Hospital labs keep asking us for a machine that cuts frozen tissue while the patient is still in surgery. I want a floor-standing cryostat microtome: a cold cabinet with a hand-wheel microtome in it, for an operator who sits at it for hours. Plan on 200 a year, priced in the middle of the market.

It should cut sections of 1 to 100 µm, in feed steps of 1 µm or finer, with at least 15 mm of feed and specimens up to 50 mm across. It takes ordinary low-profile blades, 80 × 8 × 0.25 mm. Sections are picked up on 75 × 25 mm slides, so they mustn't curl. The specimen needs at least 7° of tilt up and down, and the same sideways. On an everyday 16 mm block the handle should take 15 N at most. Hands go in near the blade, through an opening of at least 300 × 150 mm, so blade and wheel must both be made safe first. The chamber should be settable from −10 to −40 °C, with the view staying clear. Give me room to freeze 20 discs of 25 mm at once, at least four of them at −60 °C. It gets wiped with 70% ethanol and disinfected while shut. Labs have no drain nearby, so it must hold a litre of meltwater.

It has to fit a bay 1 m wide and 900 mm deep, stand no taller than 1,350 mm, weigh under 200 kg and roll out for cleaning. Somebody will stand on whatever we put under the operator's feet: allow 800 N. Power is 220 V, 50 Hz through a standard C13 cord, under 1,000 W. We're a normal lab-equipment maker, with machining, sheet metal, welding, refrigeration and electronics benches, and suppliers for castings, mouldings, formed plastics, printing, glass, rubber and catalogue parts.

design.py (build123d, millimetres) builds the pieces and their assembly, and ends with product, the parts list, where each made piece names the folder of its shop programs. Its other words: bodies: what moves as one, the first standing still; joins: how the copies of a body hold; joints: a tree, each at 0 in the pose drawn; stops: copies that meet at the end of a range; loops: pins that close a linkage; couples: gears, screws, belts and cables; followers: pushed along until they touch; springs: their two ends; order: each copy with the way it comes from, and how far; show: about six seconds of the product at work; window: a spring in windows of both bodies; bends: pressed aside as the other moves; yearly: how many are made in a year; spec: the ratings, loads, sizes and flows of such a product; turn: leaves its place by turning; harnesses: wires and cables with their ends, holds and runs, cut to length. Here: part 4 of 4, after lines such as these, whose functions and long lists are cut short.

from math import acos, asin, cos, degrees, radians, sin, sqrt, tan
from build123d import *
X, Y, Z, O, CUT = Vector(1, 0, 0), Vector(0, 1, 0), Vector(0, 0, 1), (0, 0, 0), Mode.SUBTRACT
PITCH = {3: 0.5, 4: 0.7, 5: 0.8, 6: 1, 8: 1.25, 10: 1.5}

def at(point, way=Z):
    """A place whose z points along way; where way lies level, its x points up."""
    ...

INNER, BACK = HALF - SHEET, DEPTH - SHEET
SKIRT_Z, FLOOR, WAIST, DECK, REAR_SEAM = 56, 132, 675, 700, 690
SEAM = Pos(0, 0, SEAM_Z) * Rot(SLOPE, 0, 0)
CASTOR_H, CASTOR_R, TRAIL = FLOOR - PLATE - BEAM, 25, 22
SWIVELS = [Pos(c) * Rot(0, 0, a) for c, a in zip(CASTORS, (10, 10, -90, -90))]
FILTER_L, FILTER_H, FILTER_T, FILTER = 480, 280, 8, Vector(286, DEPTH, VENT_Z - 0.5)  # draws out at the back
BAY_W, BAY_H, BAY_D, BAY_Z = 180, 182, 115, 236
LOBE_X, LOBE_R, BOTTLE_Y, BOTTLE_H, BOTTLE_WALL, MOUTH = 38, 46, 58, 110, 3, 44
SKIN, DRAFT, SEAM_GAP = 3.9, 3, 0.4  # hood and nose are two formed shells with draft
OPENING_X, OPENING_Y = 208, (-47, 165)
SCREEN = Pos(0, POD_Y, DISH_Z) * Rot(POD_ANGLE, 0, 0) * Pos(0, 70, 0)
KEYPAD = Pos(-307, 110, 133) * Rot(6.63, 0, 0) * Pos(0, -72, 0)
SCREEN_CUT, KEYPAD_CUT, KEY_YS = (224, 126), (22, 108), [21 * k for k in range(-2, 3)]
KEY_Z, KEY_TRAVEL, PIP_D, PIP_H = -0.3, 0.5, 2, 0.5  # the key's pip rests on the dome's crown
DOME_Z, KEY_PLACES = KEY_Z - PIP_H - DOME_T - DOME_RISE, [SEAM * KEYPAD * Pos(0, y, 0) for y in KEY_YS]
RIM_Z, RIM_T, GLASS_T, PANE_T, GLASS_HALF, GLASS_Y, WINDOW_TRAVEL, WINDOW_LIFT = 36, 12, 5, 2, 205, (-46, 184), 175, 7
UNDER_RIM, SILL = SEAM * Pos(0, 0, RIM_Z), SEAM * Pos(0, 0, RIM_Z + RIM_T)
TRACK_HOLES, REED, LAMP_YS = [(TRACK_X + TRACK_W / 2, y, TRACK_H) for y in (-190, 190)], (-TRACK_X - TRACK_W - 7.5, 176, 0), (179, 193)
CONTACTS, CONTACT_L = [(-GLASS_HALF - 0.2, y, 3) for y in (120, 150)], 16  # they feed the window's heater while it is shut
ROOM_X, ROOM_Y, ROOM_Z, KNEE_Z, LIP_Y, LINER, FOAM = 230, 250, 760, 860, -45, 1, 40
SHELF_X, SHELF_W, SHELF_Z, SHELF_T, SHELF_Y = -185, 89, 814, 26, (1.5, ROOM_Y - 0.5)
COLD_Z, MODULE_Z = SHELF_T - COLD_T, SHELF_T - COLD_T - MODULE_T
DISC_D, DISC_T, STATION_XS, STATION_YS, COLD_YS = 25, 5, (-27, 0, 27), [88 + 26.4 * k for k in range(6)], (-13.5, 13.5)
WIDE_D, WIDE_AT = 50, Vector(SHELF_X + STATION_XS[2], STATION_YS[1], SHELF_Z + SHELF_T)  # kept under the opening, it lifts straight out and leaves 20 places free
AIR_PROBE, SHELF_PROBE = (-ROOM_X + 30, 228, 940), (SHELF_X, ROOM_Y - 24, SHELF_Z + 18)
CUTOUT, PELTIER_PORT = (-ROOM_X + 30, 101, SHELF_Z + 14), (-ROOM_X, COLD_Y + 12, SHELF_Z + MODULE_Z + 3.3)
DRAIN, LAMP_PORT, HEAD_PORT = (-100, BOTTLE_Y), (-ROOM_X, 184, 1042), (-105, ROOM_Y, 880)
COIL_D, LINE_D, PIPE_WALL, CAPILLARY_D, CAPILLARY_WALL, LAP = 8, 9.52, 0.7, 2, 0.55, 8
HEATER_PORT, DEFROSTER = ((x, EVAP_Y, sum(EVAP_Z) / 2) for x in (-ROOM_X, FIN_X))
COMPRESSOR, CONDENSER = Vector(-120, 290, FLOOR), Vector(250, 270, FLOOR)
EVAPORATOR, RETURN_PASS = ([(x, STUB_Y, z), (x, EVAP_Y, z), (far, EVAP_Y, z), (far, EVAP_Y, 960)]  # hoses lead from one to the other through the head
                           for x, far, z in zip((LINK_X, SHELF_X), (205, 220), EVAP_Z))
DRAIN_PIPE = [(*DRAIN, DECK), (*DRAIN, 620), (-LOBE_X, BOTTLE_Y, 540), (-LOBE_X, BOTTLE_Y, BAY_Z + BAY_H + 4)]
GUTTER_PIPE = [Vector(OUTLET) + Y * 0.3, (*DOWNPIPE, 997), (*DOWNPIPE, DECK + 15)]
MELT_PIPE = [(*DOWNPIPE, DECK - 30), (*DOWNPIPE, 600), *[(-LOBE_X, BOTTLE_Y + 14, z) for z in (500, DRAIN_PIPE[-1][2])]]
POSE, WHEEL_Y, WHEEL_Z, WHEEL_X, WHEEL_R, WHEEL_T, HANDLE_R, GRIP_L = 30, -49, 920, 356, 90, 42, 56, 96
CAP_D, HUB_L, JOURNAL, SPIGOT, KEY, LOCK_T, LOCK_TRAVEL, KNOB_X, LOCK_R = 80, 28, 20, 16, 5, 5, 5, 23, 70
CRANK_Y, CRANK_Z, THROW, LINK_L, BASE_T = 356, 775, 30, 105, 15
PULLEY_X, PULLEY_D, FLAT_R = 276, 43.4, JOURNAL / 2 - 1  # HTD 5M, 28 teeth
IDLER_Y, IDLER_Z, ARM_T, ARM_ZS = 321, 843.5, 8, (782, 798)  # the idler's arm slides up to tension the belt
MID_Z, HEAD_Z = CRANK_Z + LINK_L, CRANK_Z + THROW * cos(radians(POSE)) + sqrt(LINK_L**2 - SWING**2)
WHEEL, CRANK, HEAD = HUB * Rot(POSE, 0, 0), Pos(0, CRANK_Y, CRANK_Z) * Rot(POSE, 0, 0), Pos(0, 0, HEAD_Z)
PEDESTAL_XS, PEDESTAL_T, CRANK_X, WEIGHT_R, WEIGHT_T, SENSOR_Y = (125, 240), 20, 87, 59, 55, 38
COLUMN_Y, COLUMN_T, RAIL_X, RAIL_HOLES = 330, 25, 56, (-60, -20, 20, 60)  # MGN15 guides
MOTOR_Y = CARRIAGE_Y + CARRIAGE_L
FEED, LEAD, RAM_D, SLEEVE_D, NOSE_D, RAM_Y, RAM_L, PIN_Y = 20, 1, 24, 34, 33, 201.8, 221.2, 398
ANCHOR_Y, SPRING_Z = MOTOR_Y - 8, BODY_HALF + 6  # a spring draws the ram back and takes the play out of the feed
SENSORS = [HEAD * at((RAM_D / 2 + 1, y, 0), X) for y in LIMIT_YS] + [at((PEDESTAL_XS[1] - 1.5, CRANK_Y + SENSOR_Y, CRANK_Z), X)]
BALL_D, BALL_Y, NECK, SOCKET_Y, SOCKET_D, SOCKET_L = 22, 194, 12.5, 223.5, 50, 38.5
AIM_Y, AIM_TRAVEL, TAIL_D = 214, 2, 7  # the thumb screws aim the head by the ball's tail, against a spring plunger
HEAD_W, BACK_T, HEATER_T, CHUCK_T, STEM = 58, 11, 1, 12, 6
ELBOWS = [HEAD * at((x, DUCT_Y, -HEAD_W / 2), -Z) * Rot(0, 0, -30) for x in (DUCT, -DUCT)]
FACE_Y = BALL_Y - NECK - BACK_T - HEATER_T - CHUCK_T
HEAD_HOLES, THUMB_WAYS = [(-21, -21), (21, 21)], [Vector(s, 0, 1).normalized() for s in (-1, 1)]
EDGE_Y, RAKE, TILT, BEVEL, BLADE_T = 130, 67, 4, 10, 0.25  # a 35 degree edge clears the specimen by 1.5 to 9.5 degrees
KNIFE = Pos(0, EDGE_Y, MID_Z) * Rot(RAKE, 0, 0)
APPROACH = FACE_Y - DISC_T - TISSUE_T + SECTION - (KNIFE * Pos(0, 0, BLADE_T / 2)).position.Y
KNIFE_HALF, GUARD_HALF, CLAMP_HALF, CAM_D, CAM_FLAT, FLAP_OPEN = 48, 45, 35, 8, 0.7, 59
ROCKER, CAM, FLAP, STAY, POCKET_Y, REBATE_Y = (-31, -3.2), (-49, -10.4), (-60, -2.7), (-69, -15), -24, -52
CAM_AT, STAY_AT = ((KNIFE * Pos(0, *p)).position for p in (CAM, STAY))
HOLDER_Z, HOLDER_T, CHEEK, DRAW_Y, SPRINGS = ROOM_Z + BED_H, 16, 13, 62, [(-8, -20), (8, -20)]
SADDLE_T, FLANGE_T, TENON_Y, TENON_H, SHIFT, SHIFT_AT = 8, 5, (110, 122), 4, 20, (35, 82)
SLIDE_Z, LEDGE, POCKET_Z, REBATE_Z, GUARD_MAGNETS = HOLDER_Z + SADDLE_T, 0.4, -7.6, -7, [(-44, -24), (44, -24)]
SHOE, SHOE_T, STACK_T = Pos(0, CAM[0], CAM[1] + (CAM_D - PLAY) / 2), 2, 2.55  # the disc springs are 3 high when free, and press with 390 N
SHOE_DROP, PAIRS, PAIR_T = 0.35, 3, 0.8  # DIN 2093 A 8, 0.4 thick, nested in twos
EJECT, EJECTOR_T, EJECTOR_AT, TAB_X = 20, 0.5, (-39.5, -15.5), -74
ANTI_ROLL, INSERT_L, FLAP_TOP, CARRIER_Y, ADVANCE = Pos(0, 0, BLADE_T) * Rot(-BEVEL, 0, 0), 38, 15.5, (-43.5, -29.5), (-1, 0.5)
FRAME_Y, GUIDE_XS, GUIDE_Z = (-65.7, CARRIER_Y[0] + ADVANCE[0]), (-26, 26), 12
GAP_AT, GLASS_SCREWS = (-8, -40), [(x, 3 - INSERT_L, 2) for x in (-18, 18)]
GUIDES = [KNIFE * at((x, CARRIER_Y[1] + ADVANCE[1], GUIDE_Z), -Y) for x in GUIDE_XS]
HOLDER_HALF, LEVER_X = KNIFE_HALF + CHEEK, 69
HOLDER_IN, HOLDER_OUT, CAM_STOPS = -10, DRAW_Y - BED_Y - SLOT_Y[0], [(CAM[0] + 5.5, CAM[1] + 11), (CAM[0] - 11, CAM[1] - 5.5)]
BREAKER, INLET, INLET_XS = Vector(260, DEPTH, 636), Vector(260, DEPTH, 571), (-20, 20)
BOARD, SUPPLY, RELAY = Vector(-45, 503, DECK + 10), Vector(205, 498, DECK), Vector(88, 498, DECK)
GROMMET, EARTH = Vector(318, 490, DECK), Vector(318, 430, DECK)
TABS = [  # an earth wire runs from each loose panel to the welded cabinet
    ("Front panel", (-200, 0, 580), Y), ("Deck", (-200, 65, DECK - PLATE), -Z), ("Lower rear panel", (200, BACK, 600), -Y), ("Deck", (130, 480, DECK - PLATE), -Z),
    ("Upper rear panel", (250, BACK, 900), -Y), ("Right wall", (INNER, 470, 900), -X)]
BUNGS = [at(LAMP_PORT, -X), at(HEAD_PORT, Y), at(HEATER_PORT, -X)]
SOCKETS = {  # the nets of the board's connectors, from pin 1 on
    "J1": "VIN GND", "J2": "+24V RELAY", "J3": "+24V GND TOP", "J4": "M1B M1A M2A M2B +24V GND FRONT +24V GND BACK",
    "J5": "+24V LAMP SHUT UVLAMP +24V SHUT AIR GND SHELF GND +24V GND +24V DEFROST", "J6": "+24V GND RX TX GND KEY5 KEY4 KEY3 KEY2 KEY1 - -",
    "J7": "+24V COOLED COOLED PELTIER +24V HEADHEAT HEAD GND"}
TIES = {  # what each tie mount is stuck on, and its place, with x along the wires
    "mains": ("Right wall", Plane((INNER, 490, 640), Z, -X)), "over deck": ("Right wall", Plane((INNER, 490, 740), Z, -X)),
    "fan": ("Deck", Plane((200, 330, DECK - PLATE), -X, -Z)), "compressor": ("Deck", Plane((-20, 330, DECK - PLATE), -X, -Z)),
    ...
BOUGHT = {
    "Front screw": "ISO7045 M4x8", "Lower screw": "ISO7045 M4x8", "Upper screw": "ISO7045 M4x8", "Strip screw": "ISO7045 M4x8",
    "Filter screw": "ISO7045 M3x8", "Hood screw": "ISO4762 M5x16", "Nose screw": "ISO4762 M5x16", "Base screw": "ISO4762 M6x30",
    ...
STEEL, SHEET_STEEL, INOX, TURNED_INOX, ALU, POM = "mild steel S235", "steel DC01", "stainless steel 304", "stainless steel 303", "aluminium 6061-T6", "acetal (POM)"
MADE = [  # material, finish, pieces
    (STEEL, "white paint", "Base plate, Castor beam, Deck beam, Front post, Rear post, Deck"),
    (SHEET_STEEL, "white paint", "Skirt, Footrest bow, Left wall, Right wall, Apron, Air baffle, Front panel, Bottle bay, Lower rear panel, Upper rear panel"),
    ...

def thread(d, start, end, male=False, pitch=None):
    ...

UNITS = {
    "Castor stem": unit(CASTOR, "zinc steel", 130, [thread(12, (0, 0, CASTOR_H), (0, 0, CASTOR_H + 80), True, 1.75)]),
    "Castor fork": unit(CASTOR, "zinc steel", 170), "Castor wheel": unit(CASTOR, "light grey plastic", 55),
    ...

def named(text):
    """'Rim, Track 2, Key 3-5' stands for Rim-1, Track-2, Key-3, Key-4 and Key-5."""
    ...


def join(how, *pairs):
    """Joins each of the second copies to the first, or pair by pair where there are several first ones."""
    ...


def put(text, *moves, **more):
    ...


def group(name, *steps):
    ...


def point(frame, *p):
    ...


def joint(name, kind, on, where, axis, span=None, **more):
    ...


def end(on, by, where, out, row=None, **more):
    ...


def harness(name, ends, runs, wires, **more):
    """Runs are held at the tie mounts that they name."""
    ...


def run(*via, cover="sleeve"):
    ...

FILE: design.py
def from_board(name, ref, loads, runs, **holds):
    """Loads of (name, end, pins, wire size, amps) take the connector's pins in turn."""
    pins = [(load, k + 1, size, amps) for load, _, count, size, amps in loads for k in range(count)]
    colours = {"VIN": "red", "+24V": "red", "GND": "black"}
    wires = [[net, f"board.{n}", f"{load}.{pin}", f"{size} {colours.get(net, ('white', 'yellow', 'orange', 'violet', 'grey')[n % 5])}", amps]
             for n, (net, (load, pin, size, amps)) in enumerate(zip(SOCKETS[ref].split(), pins), 1)]
    return harness(name, {"board": {"board": "Control board-1", "ref": ref, "fitted_in_place": True}, **{load[0]: load[1] for load in loads}}, runs, wires, **holds)


def bung(n):
    return {"by": f"Cable bung-{n}", "at": list(BUNGS[n - 1].position), "along": list(BUNGS[n - 1].z_axis.direction)}


def mains(nets, start, finish, amps):
    colours = {"L": "brown", "N": "blue", "P": "green-yellow"}
    return [[net, a, b, f"1 mm2 {colours[net[0]]} 600 V", amps * (net != "PE")] for net, a, b in zip(*map(str.split, (nets, start, finish)))]


def act(name, moved, grip, where, by, *curve):
    return {"act": name, "joint": moved, "from": curve[0][0], "to": curve[-1][0], "grip": named(grip)[0], "at": list(where), "hold": "Base plate-1",
            "by": [named(cause) if "," in cause else cause for cause in by], "curve": [list(c) for c in curve], "source": "worked"}


UP, REARWARD, RADIAL, ACROSS, OFF_BLADE = SEAM.z_axis.direction, SEAM.y_axis.direction, WHEEL.z_axis.direction, WHEEL.y_axis.direction, KNIFE.z_axis.direction
TO_EDGE, OFF_GLASS, AIM_TURN = KNIFE.y_axis.direction, (KNIFE * ANTI_ROLL).z_axis.direction, 360 * AIM_TRAVEL / PITCH[5]
READY = {"guard": 90, "feed screw": round(360 * APPROACH / LEAD)}  # before a cut the edge is uncovered and the specimen fed up to it
OFF_SCREEN, OFF_KEYS = (SEAM * SCREEN).z_axis.direction, (SEAM * KEYPAD).z_axis.direction

HARNESSES = [
    {"name": "Cord", "ends": {"plug": end("Inlet", "C13", INLET + (-42, 17, 0), -X, drawn="Plug-1"), "wall": {"by": "open", "at": [120, 720, 4], "out": list(-Y)}},
     "runs": [["plug", 685, [160, 600, 480], [130, 620, 70], "wall"]], "cables": [{"kind": "3x1.0 mains cable", "d": 7, "from": "plug", "to": "wall", "amps": 4}]},
    harness("Mains", {
        "inlet": end("Inlet", "spade 4.8", INLET - Y * 20, -Y, X, pitch=8), "line": end("Breaker", "ferrule", BREAKER + (0, -60, -14), -Y, X, pitch=18),
        "load": end("Breaker", "ferrule", BREAKER + (0, -60, 14), -Y, X, pitch=18), "stud": end("Earth stud", "ring M4", EARTH + Z * 5.5, Y, Z),
        "supply": end("Power supply", "ferrule", SUPPLY + (72, 20, 30), Z, Y, pitch=9.5), "relay": end("Relay", "ferrule", RELAY + (0, -12, 24), Z, X, pitch=25),
        "motor": end("Compressor", "spade 6.3", COMPRESSOR + Z * 200, Z, Y, pitch=12), "blower": end("Condenser", "spade 4.8", CONDENSER + (-105, 0, 210), Z, X, pitch=8)},
        [run("inlet", 110, "fork", cover=None), run("line", 75, "fork", cover=None), run("load", 90, "fork", cover=None), run("fork", 125, "mains"),
         run("fork", 180, "fan"), run("fan", 405, "blower"), run("fan", 225, "compressor", 415, "motor"), run("mains", 115, GROMMET - Z * 2, "over deck"),
         run("over deck", 150, (325, 500, 790), "supply", cover=None), run("over deck", 345, (320, 485, 795), "relay"),
         run("over deck", 145, (330, 472, 780), "stud", cover=None)],
        mains("L0 PE N0", "inlet.1 inlet.2 inlet.3", "line.1 stud.1 line.2", 4) + mains("L N PE", "load.1 load.2 stud.1", "supply.1 supply.2 supply.3", 1)
        + mains("L", "supply.1", "relay.1", 3) + mains("L1 N PE", "relay.2 load.2 stud.1", "motor.1 motor.2 motor.3", 3)
        + mains("L1 N PE", "motor.1 motor.2 motor.3", "blower.1 blower.2 blower.3", 0.2), fork={"at": [260, 450, 595], "along": list(-Y)}),
    *[harness(f"{TABS[n][0]} earth", {side: end(f"Earth tab {k + 1}", "spade 6.3", TABS[k][2] * 10 + TABS[k][1], TABS[k][2]) for k, side in enumerate(("loose", "fixed"), n)},
              [run("loose", 200, "fixed", cover=None)], mains("PE", "loose.1", "fixed.1", 0)) for n in (0, 2, 4)],
    from_board("Power", "J1", [("supply", end("Power supply", "ferrule", SUPPLY + (-70, 35, 30), Z, Y, pitch=9.5), 2, "AWG16", 7)], [run("board", 135, "supply", cover="twisted")]),
    from_board("Relay control", "J2", [("relay", end("Relay", "ferrule", RELAY + (0, 12, 24), Z, X, pitch=25), 2, "AWG24", 0.02)], [run("board", 80, "relay", cover="twisted")]),
    from_board("Stroke sensor", "J3", [("top", end("Sensor 3", "lead", point(SENSORS[2], 0, 0, 30), X), 3, "AWG26", 0.02)], [run("board", 200, "sensor", 130, "top")]),
    from_board("Carriage", "J4", [
        ("motor", end("Motor", "lead", (21, MOTOR_Y + 30, HEAD_Z - 10), X), 4, "AWG26 flex", 1),
        *[(name, end(f"Sensor {n}", "lead", point(SENSORS[n - 1], 0, 0, 30), X), 3, "AWG26 flex", 0.02) for n, name in enumerate(("front", "back"), 1)]],
        [run("board", 80, "loop foot", 380, (-145, 455, 800), "loop head", cover="braid"), *[run("loop head", *to, cover=None) for to in ((50, "motor"), (135, "front"), (120, "back"))]]),
    from_board("Peltier", "J7", [
        ("cutout", end("Thermal cutout", "lead", Vector(CUTOUT) - X * 75, -X), 2, "AWG22 silicone", 2),
        ("module", end("Peltier module", "lead", (SHELF_X - 20, PELTIER_PORT[1], SHELF_Z + MODULE_Z + 2), -X, Y), 2, "AWG22 silicone", 2),
        ("head", end("Head heater", "lead", (-HEAD_W / 2, FACE_Y + CHUCK_T + HEATER_T / 2, HEAD_Z - 16), -X, Z), 4, "AWG26 silicone", 0.63)],
        [run("board", 90, "cold", 280, Vector(HEAD_PORT) + Y * 55, "port", 150, (-100, 185, 880), "head"), run("cold", 330, (-290, 320, DECK + 8), "flank", 185, "cutout"),
         run("flank", 285, Vector(PELTIER_PORT) - X * 55, Vector(PELTIER_PORT) - X * 5, "module", cover=None)], port=bung(2)),
    from_board("Chamber", "J5", [
        *[(name.lower(), end(name, "solder", point(UNDER_RIM, -20, y, -7), -X, Y, pitch=4), 2, "AWG26 silicone", 0.13) for name, y in zip(("Lamp", "UV lamp"), LAMP_YS)],
        ("reed", end("Reed switch", "lead", point(SILL * Pos(REED), -7, 0, 3), -X), 2, "AWG26", 0.13),
        ("air", end("Probe 1", "lead", Vector(AIR_PROBE) - X * 75, -X), 2, "AWG26", 0.01), ("probe", end("Probe 2", "lead", Vector(SHELF_PROBE) + Y * 75, Y), 2, "AWG26", 0.01),
        *[(f"pane {n}", end(f"Window contact {n}", "solder", point(SILL * at(c, -X), 0, 0, CONTACT_L), -X), 1, "AWG24", 1) for n, c in enumerate(CONTACTS, 1)],
        ("defrost", end("Defrost heater", "lead", DEFROSTER, -X, Y), 2, "AWG22 silicone", 2.5)],
        [run("board", 130, "chamber", 95, "shelf", 260, "lamps"), run("shelf", 215, "probe"), run("lamps", 125, "air"), run("lamps", 300, (-295, 200, 1040), "reed"),
         run("lamps", 275, Vector(LAMP_PORT) - X * 50, "port", 125, "rim"), *[run("rim", 95, lamp, cover=None) for lamp in ("lamp", "uv lamp")],
         run("lamps", 290, (-305, 140, 1030), "sill"), *[run("sill", 45, f"pane {n}", cover=None) for n in (1, 2)],
         run("lamps", 250, Vector(HEATER_PORT) - X * 50, "fins", 80, "defrost", cover=None)],
        port=bung(1), fins=bung(3), sill={"by": "glue", "on": "Rim-1", "at": list(point(SILL, -262, 135, 2.5)), "along": list(X)},
        rim={"by": "glue", "on": "Rim-1", "at": list(point(UNDER_RIM, -110, 186, -2.5)), "along": list(X)}),
    from_board("Panel", "J6", [
        ("screen", end("Touchscreen", "JST XH 4", point(SEAM * SCREEN, -70, 30, -SKIN - 12), -OFF_SCREEN, X), 4, "AWG26", 0.25),
        ("keys", end("Keypad", "JST XH 6", point(SEAM * KEYPAD, 0, 35, -6), -OFF_KEYS, (SEAM * KEYPAD).y_axis.direction), 6, "AWG26", 0.01)],
        [run("board", 130, "panel", 240, "riser", 400, "hood"), run("hood", 300, point(SEAM, -200, 395, 125), "screen"), run("hood", 210, "ridge", 190, "keys")],
        ridge={"by": "tape", "on": "Hood-1", "at": list(point(SEAM, -314, 235, 137.5)), "along": list(-(SEAM * Rot(5, 0, 0)).y_axis.direction)}),
    *[{"name": f"Head hose {n}", "after": "@head", "runs": [["head", length, [140, 222, low], "coil"]],
       "ends": {"head": end(f"Hose elbow {n}", "fitting", point(elbow, 10, 0, 5), elbow.x_axis.direction), "coil": end(tube, "fitting", path[-1], -Z)},
       "cables": [{"kind": "PTFE hose 6x4", "d": 6, "from": "head", "to": "coil"}]}  # braided refrigerant hose
      for n, elbow, tube, path, length, low in ((1, ELBOWS[0], "Evaporator", EVAPORATOR, 285, 865), (2, ELBOWS[1], "Return pass", RETURN_PASS, 325, 845))],
]

ACTS = [
    act("lock the wheel", "lock", "Lock knob", point(WHEEL, WHEEL_X + KNOB_X + 11, 0, LOCK_R + 19), ["Friction ring, Handwheel"], (0, 8), (1, 5), (LOCK_TRAVEL, 5)),
    act("sash", "window", "Window grip", point(SILL, 0, OPENING_Y[0] + 15, GLASS_T + 10), ["Window, Rim", "Seal strip 2, Window 2"], (0, 14), (5, 12), (WINDOW_TRAVEL, 12)),
    act("uncover the edge", "guard", "Blade guard", point(KNIFE, 0, 5, 3), ["Guard magnet-1", "Guard magnet-2"], (0, 3), (5, 0.2), (20, 0), (90, -0.13)),
    act("fold the anti-roll glass away", "anti roll", "Gap screw", point(KNIFE, *GAP_AT, 19), ["Flap magnet-1"], (0, 3), (8, 0.2), (FLAP_OPEN, -0.4)),
    act("release the blade", "cam", "Cam lever", point(KNIFE, LEVER_X, CAM[0], CAM[1] + 38), ["Disc springs-1", "Camshaft, Cam shoe", "Camshaft, Knife block"],
        (0, 12), (56, 12), (70, 1.5), (77, -1), (82, 0), (90, 0)),
    act("eject the blade", "ejector", "Ejector", point(KNIFE, TAB_X - EJECTOR_T / 2, -11, 6), ["Ejector, Knife block", "Blade, Knife block"], (0, 0.1), (EJECT, 0.1)),
    act("release the disc", "disc clamp", "Clamp lever 1", (-55, FACE_Y + 6, HEAD_Z + 42), ["Clamp lever 1, Specimen disc"], (0, 800), (15, 40), (90, 20)),
    act("take the disc out", "disc", "Specimen disc", (0, FACE_Y - 3, HEAD_Z + DISC_D / 2), ["Specimen disc, Chuck"], (0, 0.1), (12, 0.1)),
    act("release the head", "head clamp", "Clamp lever 2", (63, BALL_Y + 11, HEAD_Z + 40), ["Clamp lever 2, Ball stud"], (0, 1600), (15, 40), (90, 20)),
    act("shift the blade", "shift", "Cross slide", (-HOLDER_HALF, 110, SLIDE_Z + 50), ["Cross slide, Holder base", "grease"], (0, 2), (2, 1.5), (SHIFT, 1.5)),
    act("key press", "key 1", "Key 1", point(SEAM * KEYPAD, 0, KEY_YS[0], 2), ["Snap dome-1"], (0, 0), (0.1, 3), (0.3, 3), (0.45, 1.5), (KEY_TRAVEL, 3.5)),
    act("cut a section", "wheel", "Handle", point(WHEEL, 450, 0, HANDLE_R), ["Frozen tissue, Blade", "Slot seal, Shutter pad", "grease"],
        (0, 9), (30, 2.5), (60, 3), (96, 5.5), (98, 10), (126, 12), (128, 8), (165, 8), (210, 2.5), (255, 3.5), (300, 9.5), (330, 12), (360, 9)),
]

product = {
    "name": "Floor-standing cryostat microtome",
    "yearly": 200,
    "pieces": {**{name: {"folder": name.lower().replace(" ", "_"), "material": material, "finish": finish} for material, finish, names in MADE for name in names.split(", ")},
               **{name: {"bought": size, **({"finish": "stainless steel"} if "A2" in size else {})} for name, size in BOUGHT.items()}, **UNITS,
               "Lead screw": {"folder": "lead_screw", "material": TURNED_INOX, "finish": "stainless steel", "threads": [thread(8, (0, 0, 19), (0, 0, 56), True, LEAD)]},
               "Feed nut": {"folder": "feed_nut", "material": "phosphor bronze", "finish": "bronze", "threads": [thread(8, O, (0, 0, 14), False, LEAD)]}},

    "bodies": {"cabinet": named("Base plate"), **{body: named(copies) for body, copies in {
        "wheel": "Handwheel, Wheel shaft, Shaft bearing inner 1-2, Parallel key, Wheel washer, Wheel screw, Wheel cap, Handle screw, Pulley 1, Pulley screw 1",
        "handle": "Handle", "lock": "Lock pin, Friction ring, Lock knob",
        "crank": "Crankshaft, Crank, Crank dowel, Shaft bearing inner 3-4, Counterweight 1-2, Weight screw 1-2, Link pin 1, Link clip 1, Link bearing inner 1, Pulley 2, Pulley screw 2",
        "link": "Link, Link bearing outer 1-2", "idler": "Idler",
        "stroke": "Carriage, Runner 1-2, Carriage screw 1-8, Link pin 2, Link clip 2, Link bearing inner 2, Sensor 1-2, Sensor nut 1-2, Sleeve, Motor plate, Motor, Motor screw 1-4, "
                  "Mount screw 1-4, Collar, Collar screw, Shutter, Shutter pad, Shutter screw 1-4, Tie mount 6, Anchor pin, Feed spring, Thrust seat, "
                  "Flange screw 1-2, Ram bush 1-2, Gib pad 1-2, Gib spring 1-2, Gib screw 1-2, Ram wiper",
        "feed screw": "Lead screw, Motor shaft, Coupling screw, Thrust ring", "feed": "Ram, Guide pin, Feed nut, Ball socket, Socket screw, Plunger",
        "aim 1": "Thumb screw 1", "aim 2": "Thumb screw 2", "plunger": "Plunger pin",
        "head": "Ball stud, Head back, Ball screw, Head screw 1-2, Chuck, Head heater, Hose elbow 1-2, Duct plug", "disc": "Specimen disc", "tissue": "Frozen tissue", "wide disc": "Wide disc",
        "disc clamp": "Clamp lever 1", "head clamp": "Clamp lever 2", "holder clamp": "Clamp lever 3", "tilt clamp": "Clamp lever 4",
        "holder": "Holder base, Draw nut", "shift": "Cross slide, Stop pin 1-2", "shift clamp": "Shift lever", "blade": "Blade", "ejector": "Ejector",
        "tilt": "Knife block, Hinge pin 1-2, Pivot screw 1-2, Clamp spring 1-2, Ejector screw, Guard magnet 1-2", "jaw": "Clamp plate, Disc springs", "shoe": "Cam shoe, Shoe clip",
        "cam": "Camshaft, Cam clip 1-2, Cam lever", "anti roll": "Anti roll frame, Carrier pin 1-2, Clamp spring 3-4, Flap magnet", "guard": "Blade guard",
        "glass": "Glass carrier, Anti roll glass, Glass screw 1-2, Gap screw", "advance": "Advance screw",
        "window": "Window 1-2, Window heater, Window grip, Window magnet", "bottle": "Bottle, Bottle top", "filter": "Dust filter", "drain plug": "Drain plug",
        **{f"key {n}": f"Key {n}" for n in range(1, 6)}, **{f"{body} {n}": f"Castor {part} {n}" for body, part in (("swivel", "fork"), ("castor", "wheel")) for n in range(1, 5)}}.items()}},
    "joins": [
        *join("weld", ("Base plate", "Skirt, Footrest bow, Castor beam 1-2, Front post 1-2, Rear post 1-2, Leveller nut 1-2"),  # MIG stitches, TIG on stainless
              ("Deck", "Front post 1-2, Rear post 1-2, Deck beam 1-2, Left wall, Right wall"), ("Left wall, Right wall", "Front post 1-2, Rear post 1-2, Apron, Apron"),
              ("Air baffle", "Base plate, Right wall"), ("Front panel", "Bottle bay"), ("Liner", "Liner front, Liner back, Drain stub, Shelf stand"),
              ("Shelf stand", "Liner front, Liner back"), ("Liner back", "Gutter, Gutter end 1-2"), ("Gutter", "Gutter end 1-2"),
              *[(host, f"Earth tab {n}") for n, (host, *_) in enumerate(TABS, 1)]),
        *join("solder", ("Wall coil", "Liner, Liner front"), ("Evaporator", "Fins 1-2"), ("Return pass", "Fins 1-2"), ("Suction line", "Capillary")),
        *join("solder", ("Compressor", "Suction line, Discharge line, Service valve"), ("Condenser", "Discharge line, Drier"), ("Capillary", "Drier, Reducer"),
              ("Shelf coil", "Reducer, Wall coil"), ("Evaporator", "Wall coil"), ("Return pass", "Suction line")),  # these are brazed by torch with silver rod
        *join("glue", ("Base plate", "Mat"), ("Hood", "Screw block 1-4, Touchscreen, Keypad, Seal bar"), ("Seal bar", "Seal strip 2"), ("Nose", "Screw block 5-8"), ("Rim", "Seal strip 1, Sill bar, Reed switch"),
              ("Window heater", "Window 1-2"), ("Window 2", "Window grip, Window magnet"), ("Track 2", "Window contact 1-2"), ("Lamp shade", "Lamp, UV lamp"),
              ("Drain stub", "Drain pipe"), ("Drain stub 2", "Deck, Gutter pipe, Melt pipe"), ("Base plate", "Pipe cradle 1-2"), ("Fins 1", "Defrost heater"),
              ("Insulation", "Deck, Rim, Probe 1-2, Thermal cutout, Evaporator, Return pass, Throat"), ("Liner", "Bed, Cable bung 1, Cable bung 3"),  # silicone sealant
              ("Liner back", "Fins 1, Cable bung 2, Slot seal, Gutter pipe"), ("Shelf", "Shelf stand, Peltier seal"),  # it also fills the seams round the shelf
              ("Wheel housing", "Shaft bearing outer 1-2"), ("Pedestal 1-2", "Shaft bearing outer 3-4"), ("Link pin 1-2", "Link bearing inner 1-2"),  # retaining compound
              ("Suction line", "Suction lagging"), ("Shelf coil", "Feed lagging"), ("Wall coil", "Tail lagging 1-2"),
              ("Shelf", "Shelf coil, Peltier module"),  # the coil in thermal epoxy; the module in thermal paste, clamped by its plate
              ("Ram", "Feed nut"), ("Sleeve", "Ram bush 1-2"), ("Handwheel", "Wheel cap"), ("Anti roll frame", "Flap magnet, Carrier pin 1-2"), ("Knife block", "Guard magnet 1-2"),
              *[(host, f"Tie mount {n}") for n, (host, _) in enumerate(TIES.values(), 1)]),
        *join("press", ("Shelf stand", "Shelf nut 1-2"), ("Evaporator cover", "Rim nut 1-2"), ("Lamp shade", "Rim nut 3-4"),
              ("Wheel shaft", "Shaft bearing inner 1-2"), ("Crankshaft", "Shaft bearing inner 3-4, Crank dowel"),
              ("Filter rail 1-2", "Filter nut 1-4"), ("Crank", "Crank dowel, Link pin 1"), ("Link", "Link bearing outer 1-2"),
              ("Carriage", "Link pin 2, Sleeve, Anchor pin"), ("Ram", "Guide pin"), ("Cross slide", "Stop pin 1-2"),
              ("Knife block", "Hinge pin 1-2"), ("Inlet", "Plug")),  # the plug only sticks on the inlet's pins and pulls out by hand
        *join("snap", ("Lower rear panel", "Breaker"), ("Bottle", "Bottle top")), *join("overmould", ("Insulation", "Liner, Liner front, Liner back, Bed spacer")),
    ],
    "joints": [
        joint("wheel", "hinge", "cabinet", (INNER - 20, WHEEL_Y, WHEEL_Z), -X, after=READY, holds_by="hand"),
        joint("handle", "hinge", "wheel", point(WHEEL, 440, 0, HANDLE_R), X),
        joint("lock", "slide", "wheel", point(WHEEL, WHEEL_X + 20, 0, LOCK_R), -X, [0, LOCK_TRAVEL], holds_by=named("Friction ring, Handwheel")),
        joint("crank", "hinge", "cabinet", (PEDESTAL_XS[0], CRANK_Y, CRANK_Z), -X),
        joint("idler", "hinge", "cabinet", (PULLEY_X + 9, IDLER_Y, IDLER_Z), -X),
        joint("link", "hinge", "crank", point(CRANK, 80, 0, THROW), X),
        joint("stroke", "slide", "cabinet", (RAIL_X, COLUMN_Y + 8, HEAD_Z), Z, [MID_Z - THROW - HEAD_Z, MID_Z + THROW - HEAD_Z]),
        joint("feed screw", "hinge", "stroke", (0, MOTOR_Y + 15, HEAD_Z), Y, [0, 360 * FEED / LEAD]),
        joint("feed", "slide", "stroke", (0, COLUMN_Y, HEAD_Z), -Y, [0, FEED]),
        # A quarter turn frees each of the five clamp levers; nothing stops them, and they can be screwed right out
        joint("head clamp", "screw", "feed", (20, BALL_Y, HEAD_Z), X, [0, 90], pitch=PITCH[5]),
        joint("head", "ball", "feed", (0, BALL_Y, HEAD_Z), -Y, {"tilt": [-8, 8], "lean": [-8, 8], "turn": [-45, 45]},
              after={"head clamp": 90, "aim 1": AIM_TURN, "aim 2": AIM_TURN}, holds_by=named("Clamp lever 2, Ball stud")),
        *[joint(f"aim {n}", "screw", "feed", point(HEAD, Y * AIM_Y + w * 18), w, [-AIM_TURN, AIM_TURN], pitch=PITCH[5], after={"head clamp": 90}) for n, w in enumerate(THUMB_WAYS, 1)],
        joint("plunger", "slide", "feed", (0, AIM_Y, HEAD_Z - 15), Z, [-3.5, 3.5]),
        joint("disc clamp", "screw", "head", (-15, FACE_Y + 6, HEAD_Z), -X, [0, 90], pitch=PITCH[5]),
        # The freed disc also turns all round on its stem
        joint("disc", "slide", "head", (0, FACE_Y + 4, HEAD_Z), -Y, [0, 12], comes_out=True, after={"disc clamp": 90}, holds_by=named("Clamp lever 1, Specimen disc")),
        joint("tissue", "slide", "disc", (0, FACE_Y - DISC_T, HEAD_Z), -Y, [0, 10], comes_out=True),  # frozen onto the disc, and thawed off after the work
        joint("holder", "slide", "cabinet", (0, DRAW_Y, HOLDER_Z), -Y, [HOLDER_IN, HOLDER_OUT], after={"holder clamp": 90}, holds_by=named("Draw nut, Bed")),
        joint("holder clamp", "screw", "holder", (0, DRAW_Y, HOLDER_Z - 8), Z, [0, 90], pitch=PITCH[5]),
        joint("shift", "slide", "holder", (0, TENON_Y[0], SLIDE_Z), X, [-SHIFT, SHIFT], after={"shift clamp": 90}, holds_by=named("Shift lever, Cross slide")),
        joint("shift clamp", "screw", "holder", (*SHIFT_AT, HOLDER_Z), Z, [0, 90], pitch=PITCH[5]),
        joint("tilt", "hinge", "shift", CAM_AT, X, [-TILT, TILT], after={"tilt clamp": 90}, holds_by=named("Knife block, Cross slide")),
        joint("tilt clamp", "screw", "tilt", STAY_AT - X * 40, -X, [0, 90], pitch=PITCH[5]),
        joint("cam", "hinge", "shift", CAM_AT, X, [0, 90], after={"anti roll": FLAP_OPEN}, holds_by=named("Camshaft, Cam shoe")),
        joint("jaw", "hinge", "tilt", point(KNIFE, 0, *ROCKER), X, [0, 2]),
        joint("shoe", "slide", "jaw", point(KNIFE * SHOE, 0, 0, 7), -OFF_BLADE, [0, SHOE_DROP]),
        joint("ejector", "slide", "tilt", point(KNIFE, *EJECTOR_AT, 0), X, [0, EJECT], after={"anti roll": FLAP_OPEN, "cam": 90}),
        # The blade's travel counts from the ejector's finger, which pushes it the first stretch
        joint("blade", "slide", "ejector", point(KNIFE, 0, -5, 0), X, [0, 90], comes_out=True, after={"anti roll": FLAP_OPEN, "cam": 90}, holds_by=named("Clamp plate, Blade")),
        joint("anti roll", "hinge", "tilt", point(KNIFE, 0, *FLAP), X, [0, FLAP_OPEN], holds_by="hand"),  # its magnet keeps it shut, its weight open
        joint("glass", "slide", "anti roll", point(KNIFE, GUIDE_XS[1], -36, GUIDE_Z), TO_EDGE, list(ADVANCE)),
        joint("advance", "screw", "anti roll", point(KNIFE, 0, -60, GUIDE_Z), TO_EDGE, [360 * y / PITCH[3] for y in ADVANCE], pitch=PITCH[3]),
        joint("guard", "hinge", "tilt", point(KNIFE, 0, *FLAP), X, [0, 90], holds_by="hand"),  # its magnets keep it shut, its weight open
        joint("window", "slide", "cabinet", point(SILL, 0, 60, 2), REARWARD, [0, WINDOW_TRAVEL], lifts_off=True, holds_by=named("Seal strip 2, Window 2")),
        joint("bottle", "slide", "cabinet", (0, BOTTLE_Y, BAY_Z), -Y, [0, 120], loose=True),
        joint("filter", "slide", "cabinet", FILTER, Y, [0, FILTER_L], loose=True),
        joint("drain plug", "slide", "cabinet", (*DRAIN, ROOM_Z), Z, [0, 10], loose=True),
        joint("wide disc", "slide", "cabinet", WIDE_AT, Z, [0, 12], comes_out=True, holds_by=named("Wide disc, Shelf")),  # its weight keeps it on the shelf
        *[joint(f"key {n}", "slide", "cabinet", point(SEAM * KEYPAD, 0, y, 0), -OFF_KEYS, [0, KEY_TRAVEL]) for n, y in enumerate(KEY_YS, 1)],
        *[joint(f"swivel {n}", "hinge", "cabinet", point(c, 0, 0, CASTOR_H - 5), Z) for n, c in enumerate(SWIVELS, 1)],
        *[joint(f"castor {n}", "hinge", f"swivel {n}", point(c, 0, -TRAIL, CASTOR_R), c.x_axis.direction) for n, c in enumerate(SWIVELS, 1)],
    ],
    "stops": [{"joint": name, "at": value, "between": named(pair)} for name, value, pair in (
        ("lock", 0, "Lock knob, Handwheel"), ("lock", LOCK_TRAVEL, "Lock knob, Handwheel"), ("feed", 0, "Guide pin, Carriage"), ("feed", FEED, "Guide pin, Carriage"),
        ("window", 0, "Window, Sill bar"), ("window", WINDOW_TRAVEL, "Window, Seal strip 1"),
        ("glass", ADVANCE[0], "Glass carrier, Anti roll frame"), ("glass", ADVANCE[1], "Glass carrier, Carrier pin"),
        *[("shift", x, "Cross slide, Shift lever") for x in (-SHIFT, SHIFT)], *[("ejector", x, "Ejector, Ejector screw") for x in (0, EJECT)],
        ("anti roll", 0, "Gap screw, Clamp plate"), ("anti roll", FLAP_OPEN, "Anti roll frame, Knife block"), ("shoe", SHOE_DROP, "Shoe clip, Clamp plate"),
        ("cam", 0, "Cam lever, Stop pin 1"), ("cam", 90, "Cam lever, Stop pin 2"), ("holder", HOLDER_IN, "Draw nut, Bed"), ("holder", HOLDER_OUT, "Draw nut, Bed"),
        *[("guard", a, "Blade guard, Knife block") for a in (0, 90)], *[("tilt", a, "Clamp lever 4, Cross slide") for a in (-TILT, TILT)])],
    "loops": [{"between": ["link", "stroke"], "at": [80, CRANK_Y, HEAD_Z], "axis": list(X)}],
    "couples": [{"follows": "crank", "drive": "wheel", "between": named("Pulley 2, Pulley 1"), "belt": "Belt-1"},
                {"follows": "idler", "drive": "wheel", "between": named("Idler, Pulley 1"), "belt": "Belt-1"},
                {"follows": "feed", "drive": "feed screw", "ratio": LEAD / 360, "between": named("Feed nut, Lead screw")}],
    "bends": [named("Seal strip 2, Window 2"), named("Slot seal, Shutter pad")],
    "followers": [*[{"joint": name, "between": named("Cam shoe, Camshaft"), "toward": 1} for name in ("shoe", "jaw")],
                  {"joint": "glass", "between": named("Glass carrier, Advance screw"), "toward": -1},
                  {"joint": "head.lean", "between": named("Ball stud, Thumb screw 1-2"), "toward": -1}, {"joint": "plunger", "between": named("Plunger pin, Ball stud"), "toward": 1}],
    "springs": [{"copy": "Feed spring-1", "from": ["feed", [0, PIN_Y + 4, HEAD_Z + SPRING_Z]], "to": ["stroke", [0, ANCHOR_Y - 4, HEAD_Z + SPRING_Z]]},
                {"copy": "Disc springs-1", "from": ["shoe", list(point(KNIFE * SHOE, 0, 0, SHOE_T))], "to": ["jaw", list(point(KNIFE * SHOE, 0, 0, SHOE_T + STACK_T))]}] + [
        {"copy": f"Clamp spring-{n}", "from": ["tilt", list(point(KNIFE, x, y, -4.4))], "to": ["jaw", list(point(KNIFE, x, y, 0.6))]} for n, (x, y) in enumerate(SPRINGS, 1)] + [
        {"copy": f"Clamp spring-{n}", "from": ["anti roll", list(g.position)], "to": ["glass", list(point(g, 0, 0, 5))]} for n, g in enumerate(GUIDES, 3)] + [
        {"copy": f"Snap dome-{n}", "from": ["cabinet", list(point(k, 0, 0, DOME_Z))], "to": [f"key {n}", list(point(k, 0, 0, KEY_Z - PIP_H))]} for n, k in enumerate(KEY_PLACES, 1)],
    "order": [
        *[group(f"beam {n}", put(f"Castor beam {n}"), put(f"Castor spacer {2 * n - 1}-{2 * n}", Z * 70)) for n in (1, 2)],
        put("Base plate"), put("@beam 1", -Z * 70), put("@beam 2", -Z * 70), put("Leveller nut 1-2", -Z * 70), put("Skirt", -Z * 150), put("Footrest bow", -Y * 220), put("Front post 1-2, Rear post 1-2", Z * 50),
        put("Air baffle", -X * 100, Y * 600), group("deck", put("Deck"), put("Deck beam 1-2, Earth tab 2, Earth tab 4", -Z * 50)), put("@deck", Z * 450),
        *[group(f"rail {n}", put(f"Filter rail {n}"), put(f"Filter nut {n}, Filter nut {n + 2}", -X * 10, Z * z)) for n, z in ((1, -40), (2, 40))],
        group("wall", put("Right wall"), put("@rail 1", -X * 20), put("@rail 2", -X * 80), put("Filter screw 1-4", X * 30)),
        put("Left wall", -X * 60), put("@wall", X * 90), put("Earth tab 6", -X * 50, Z * 200), put("Apron", -Y * 250),
        put("Castor stem 1-4, Castor fork 1-4, Castor wheel 1-4, Leveller 1-2", -Z * 160), put("Castor nut 1, Castor nut 3", Z * 30, X * 50, Y * 600),
        *[put(f"Castor nut {n}", Z * 19, Y * y, -X * 80, Y * 600) for n, y in ((2, 100), (4, -100))],
        group("nose", put("Nose"), put("Screw block 5-8", REARWARD * 60)), put("@nose", -REARWARD * 80),
        put("Nose screw 1-2", REARWARD * 30, X * 60, Z * 300), put("Nose screw 3-4", REARWARD * 30, -X * 60, Z * 300),
        group("hub", put("Wheel shaft"), put("Shaft bearing inner 1, Shaft bearing outer 1", -X * 60), put("Shaft bearing inner 2, Shaft bearing outer 2", X * 60),
              put("Wheel housing", -X * 90), put("Pulley 1", -X * 40), put("Pulley screw 1", RADIAL * 40)),
        put("@hub", -X * 80, Z * 200), put("Lock ring", X * 50), put("Ring screw 1-4", X * 50), put("Parallel key", RADIAL * 20, X * 40),
        group("lock", put("Lock pin"), put("Friction ring", -X * 20)),
        group("wheel", put("Handwheel"), put("@lock", -X * 40), put("Lock knob", RADIAL * 50), put("Handle", X * 20), put("Handle screw", X * 120)),
        put("@wheel", X * 50), put("Wheel washer", X * 130), put("Wheel screw", X * 130), put("Wheel cap", X * 130),
        group("evaporator", put("Fins 2"), put("Evaporator, Return pass, Defrost heater", Y * 30), put("Fins 1", Y * 140)),
        group("back", put("Liner back"), put("Gutter", -Y * 20), put("Gutter end 1-2", -Y * 60)),
        group("stand", put("Shelf stand"), put("Shelf nut 1-2", -Z * 70)),
        group("chamber", put("Liner"), put("@stand", Z * 320), put("@back", Y * 60), put("Shelf coil", -Y * 420), put("Liner front", -Y * 60), put("Drain stub", -Z * 30),
              put("Wall coil", -Z * 350, aside={"Shelf coil-1": [0, -LAP - 2, 0]}),
              put("Cable bung 2", Y * 170), put("Extractor holder", X * 30, -Y * 40, Z * 200), put("Holder screw 1-2, Cable bung 1, Cable bung 3", -X * 30), put("Bed spacer", -Z * 90),
              put("Insulation", -Z * 380), put("Throat", Y * 170), put("Slot seal", -Y * 60, Z * 300),
              put("Shelf", -Y * 68, Z * 300, turn={"at": [SHELF_X, SHELF_Y[1], SHELF_Z + SHELF_T], "axis": list(-X), "angle": 40}), put("Shelf screw 1-2", Z * 300),
              put("Peltier module", Z * 300), put("Peltier plate", Z * 300), put("Peltier screw 1-2", Z * 300), put("Peltier seal", in_place="poured"),
              put("@evaporator", -Y * 125, Z * 130), put("Probe 1, Thermal cutout", -X * 90), put("Probe 2", Y * 120)),
        put("@chamber", Z * 420), put("Drain pipe", -Z * 30, -Y * 300),
        put("Gutter pipe", Vector(GUTTER_PIPE[1]) - GUTTER_PIPE[0], Y * 300), put("Drain stub 2", -Z * 45, Y * 300), put("Melt pipe", -Z * 45, Y * 550),
        put("Condenser", -X * 100, Y * 500), put("Condenser screw 1-4", Z * 340, -X * 100, Y * 500), put("Compressor", Y * 400), put("Compressor screw 1-4", Z * 240, Y * 400),
        put("Lock nut 1-8", -Z * 140), put("Service valve", Y * 200),
        put("Discharge line", Y * 200), put("Drier", Y * 130), put("Reducer", Y * 270), put("Suction line", Y * 270), put("Capillary", Y * 270),
        put("Pipe cradle 1", -X * 40, Z * 50, Y * 130), put("Pipe cradle 2", -Y * 20, Z * 50, Y * 130), put("Suction lagging, Feed lagging, Tail lagging 1-2", in_place="wound"),
        group("ram", put("Ram"), put("Feed nut", Y * 30)), group("sleeve", put("Sleeve"), put("Ram bush 1", -Y * 30), put("Ram bush 2", Y * 30)),
        group("motor", put("Motor, Motor shaft"), put("Motor plate", -Y * 30), put("Motor screw 1-4", -Y * 30), put("Thrust seat, Thrust ring", -Y * 30),
              put("Lead screw", -Y * 30), put("Coupling screw", Z * 40)),
        group("carriage", put("Carriage"), put("@sleeve", -Y * 40), put("Link pin 2", X * 30), put("@ram", -Y * 210), put("Guide pin, Anchor pin", Z * 40), put("@motor", Y * 70),
              put("Mount screw 1-4", Y * 60), put("Feed spring", Z * 30), put("Sensor 1-2", X * 70), put("Sensor nut 1-2", X * 70),
              *[put(f"Gib {part} 2", Z * 40) for part in ("pad", "spring", "screw")]),
        group("link", put("Link"), put("Link bearing inner 1-2, Link bearing outer 1-2", X * 20)),
        group("crank", put("Crankshaft"), put("Counterweight 1", X * 120), put("Counterweight 2", -X * 120), put("Weight screw 1-2", RADIAL * 50),
              put("Shaft bearing inner 3, Shaft bearing outer 3", -X * 60), put("Shaft bearing inner 4, Shaft bearing outer 4", X * 70), put("Pedestal 1", -X * 60),
              put("Pedestal 2", X * 70), put("Sensor 3", X * 70), put("Sensor nut 3", X * 70), put("Crank", -X * 30), put("Crank dowel", ACROSS * 90),
              put("Link pin 1", -X * 30), put("Pulley 2", X * 40), put("Pulley screw 2", RADIAL * 50)),
        group("microtome", put("Microtome base"), put("Column", Z * 30), put("Foot screw 1-3", -Z * 40), put("Rail 1-2, Runner 1-2", Y * 130),
              put("Rail screw 1-2, Rail screw 4-6, Rail screw 8", Y * 130), put("Rail screw 3, Rail screw 7", Y * 130, aside={c: [0, 0, -50] for c in named("Runner 1-2")}),
              put("@carriage", Y * 260), put("Carriage screw 1-8", Y * 170), put("@link", X * 200), put("Link clip 2", -Z * 15, X * 200), put("@crank", X * 210),
              put("Link clip 1", -RADIAL * 15, Y * 170), put("Foot screw 4-7", -Z * 40)),
        put("@microtome", Y * 600), put("Base screw 1-4", Z * 400), put("Lock nut 9-12", -Z * 30, Y * 300), put("Tongue screw 1-4", -Z * 90, -Y * 400),
        put("Draw nut", Z * 340), put("Bed", Z * 340), put("Bed screw 1-4", Z * 400),
        put("Belt", in_place="wound"),  # hung on the wheel's pulley before the chamber goes in; without the idler it has 25 of slack
        group("idler", put("Idler arm"), put("Idler stud, Idler", X * 20)), put("@idler", X * 46, Z * 120, -X * 60, Z * 300), put("Arm screw 1-2", X * 46, -Y * 40, Z * 400),
        group("shutter", put("Collar"), put("Ram wiper", Y * 20), put("Shutter", Y * 20), put("Flange screw 1-2", Y * 20), put("Shutter pad", Y * 20), put("Shutter screw 1-4", -Y * 30)),
        put("@shutter", -Y * 60, Z * 300), put("Collar screw", Z * 20, -Y * 60, Z * 200), *[put(f"Gib {part} 1", -Z * 30, -Y * 60, Z * 280) for part in ("pad", "spring", "screw")],
        group("head", put("Ball socket"), put("Ball stud", Y * 60), put("Head back", -Y * 20), put("Ball screw", -Y * 30), put("Head heater", -Y * 20), put("Chuck", -Y * 20),
              put("Head screw 1-2", Y * 70), put("Hose elbow 1-2", -Z * 20), put("Duct plug, Clamp lever 1", -X * 40), put("Clamp lever 2", X * 40)),
        put("@head", -Y * 60, Z * 250), *[put(f"Thumb screw {n}", w * 60, -Y * 60, Z * 200) for n, w in enumerate(THUMB_WAYS, 1)],
        put("Socket screw", X * 60, -Y * 60, Z * 250), put("Plunger, Plunger pin", -Z * 30, -X * 80, -Y * 60, Z * 300),
        group("glass", put("Glass carrier"), put("Anti roll glass", X * 80), put("Glass screw 1-2", OFF_GLASS * 30), put("Gap screw", OFF_BLADE * 30),
              put("Carrier pin 1-2", TO_EDGE * 60), put("Clamp spring 3-4", -TO_EDGE * 30)),
        group("anti roll", put("Anti roll frame"), put("Flap magnet", -OFF_BLADE * 30), put("@glass", TO_EDGE * 30), put("Advance screw", -TO_EDGE * 40)),
        group("jaw", put("Clamp plate"), put("Disc springs", -OFF_BLADE * 20), put("Cam shoe", -OFF_BLADE * 20), put("Shoe clip", -X * 50)),
        group("knife", put("Knife block"), *[put(part, OFF_BLADE * 50) for part in ("Clamp spring 1-2, Guard magnet 1-2, Ejector", "Ejector screw", "@jaw", "@anti roll", "Blade guard")],
              put("Hinge pin 1, Pivot screw 1", -X * 60), put("Hinge pin 2, Pivot screw 2", X * 40)),
        group("holder", put("Cross slide"), put("Stop pin 1-2", X * 40), put("@knife", Z * 100), put("Camshaft", X * 160), put("Cam clip 1-2", -OFF_BLADE * 50),
              put("Cam lever", OFF_BLADE * 50), put("Clamp lever 4", -X * 50), put("Holder base", -Z * 30), put("Shift lever", Z * 20, -Y * 80)),
        put("@holder", Z * 340), put("Clamp lever 3", Z * 340), put("Blade", X * 130, Z * 250),
        group("specimen", put("Specimen disc"), put("Frozen tissue", -Y * 20)), put("@specimen", -Y * 12, Z * 250),
        put("Wide disc", Z * 300),
        put("Standoff 1-6", Z * 20, Y * 150), put("Control board", Z * 10, Y * 150), put("Board screw 1-6", Z * 20, Y * 150), put("Power supply", Y * 150), put("Supply screw 1-2", -Z * 20, Y * 100),
        put("Relay", Y * 150), put("Relay screw 1-2", Z * 400), put("Grommet", Z * 60),
        put("Earth stud", -Z * 40), put("Earth washer", Z * 40), put("Earth nut 1", Z * 40), put("Earth nut 2", Z * 40),
        put("Tie mount 1-2", -X * 55, Y * 150), put("Tie mount 3-4", -Z * 20, Y * 300), put("Tie mount 5-9, Tie mount 11, Tie mount 13", Z * 60, Y * 200),
        put("Tie mount 15", Z * 400), put("Tie mount 10, Tie mount 12", X * 55, Y * 350),
        group("cover", put("Evaporator cover"), put("Rim nut 1-2", -UP * 70)), group("shade", put("Lamp shade"), put("Rim nut 3-4", -UP * 40)),
        group("rim", put("Rim"), put("@cover", -UP * 40), put("@shade", -UP * 70), put("Rim screw 1-4", UP * 40), put("Lamp, UV lamp", -UP * 80), put("Seal strip 1, Sill bar", UP * 40),
              put("Track 1-2", UP * 40), put("Track screw 1-4, Reed switch", UP * 40), put("Window contact 1-2", -X * 80)),
        put("@rim", UP * 120),
        group("keypad", put("Keypad"), put("Snap dome 1-5", OFF_KEYS * 10), put("Key 1-5", OFF_KEYS * 10)),  # by the keypad's supplier
        group("hood", put("Hood"), put("Screw block 1-4, Seal bar, Tie mount 14", -UP * 120), put("Seal strip 2", -UP * 120),
              put("Touchscreen", -UP * 200), put("@keypad", OFF_KEYS * 100)),
        put("@hood", UP * 150), put("Hood screw 1-2", -UP * 25, X * 48, Y * 600), put("Hood screw 3-4", -UP * 25, -X * 48, Y * 600),
        group("window", put("Window 1"), *[put(part, UP * 20) for part in ("Window heater", "Window 2", "Window grip, Window magnet")]), put("Drain plug", Z * 450),
        put("@window", -(SILL * Rot(-WINDOW_LIFT, 0, 0)).y_axis.direction * 23, UP * 200, turn={"at": list(point(SILL, 0, GLASS_Y[1], 0)), "axis": list(-X), "angle": WINDOW_LIFT}),
        group("rear", put("Lower rear panel"), put("Earth tab 3", -Y * 20), put("Seam strip", -Y * 20), put("Strip screw 1-5", Y * 20), put("Breaker, Inlet", Y * 80),
              put("Inlet screw 1-2", Y * 20), put("Inlet nut 1-2", -Y * 70)),
        group("upper", put("Upper rear panel"), put("Earth tab 5", -Y * 20)),
        put("@rear", Y * 90), put("Lower screw 1-10", Y * 20), put("@upper", Y * 30), put("Upper screw 1-6, Strip screw 6-10", Y * 20), put("Plug", Y * 40), put("Dust filter", Y * 520),
        put("Mat", Z * 10, -Y * 220), group("front", put("Front panel"), put("Bottle bay, Earth tab 1", Y * 20)), put("@front", -Y * 340), put("Front screw 1-8", -Y * 220),
        group("bottle", put("Bottle"), put("Bottle top", Z * 30)), put("@bottle", -Y * 320),
    ],
    "harnesses": HARNESSES,
    "spec": {"size": [840, None, 1210], "grams": 160000, "volts": 220, "watts": 700, "acts": ACTS,
             "wetted": named("Specimen disc, Wide disc, Blade, Clamp plate, Anti roll glass, Liner"), "meets": ["water", "ethanol"], "range_c": [-60, 40],
             "hot": {"Window heater-1": 40, "Defrost heater-1": 70, "Head heater-1": 30},
             "flows": [{"of": "water", "bar": 0, "in": [*DRAIN, ROOM_Z - 12], "out": list(Vector(DRAIN_PIPE[-1]) + Z * 3), "bore": 6},
                       {"of": "water", "bar": 0, "in": list(GUTTER_PIPE[0] + Y * 3), "out": list(Vector(MELT_PIPE[-1]) + Z * 3), "bore": 6}],
             "work": [{"drive": "wheel", "by": "hand", "out": "stroke", "travel": 2 * THROW},
                      {"drive": "feed screw", "by": "motor", "out": "feed", "travel": FEED, "newtons": 50, "rated": 300}],
             "loads": [{"on": "Specimen disc-1", "newtons": 50, "way": list(Z)}, {"on": "Mat-1", "newtons": 800, "way": list(-Z)}]},
    "show": [{"light": True, "seconds": 0.3}, {"move": {"window": WINDOW_TRAVEL}, "seconds": 1.2}, {"move": READY, "seconds": 1},
             {"move": {"wheel": 930}, "seconds": 3.5, "steady": True}],
}
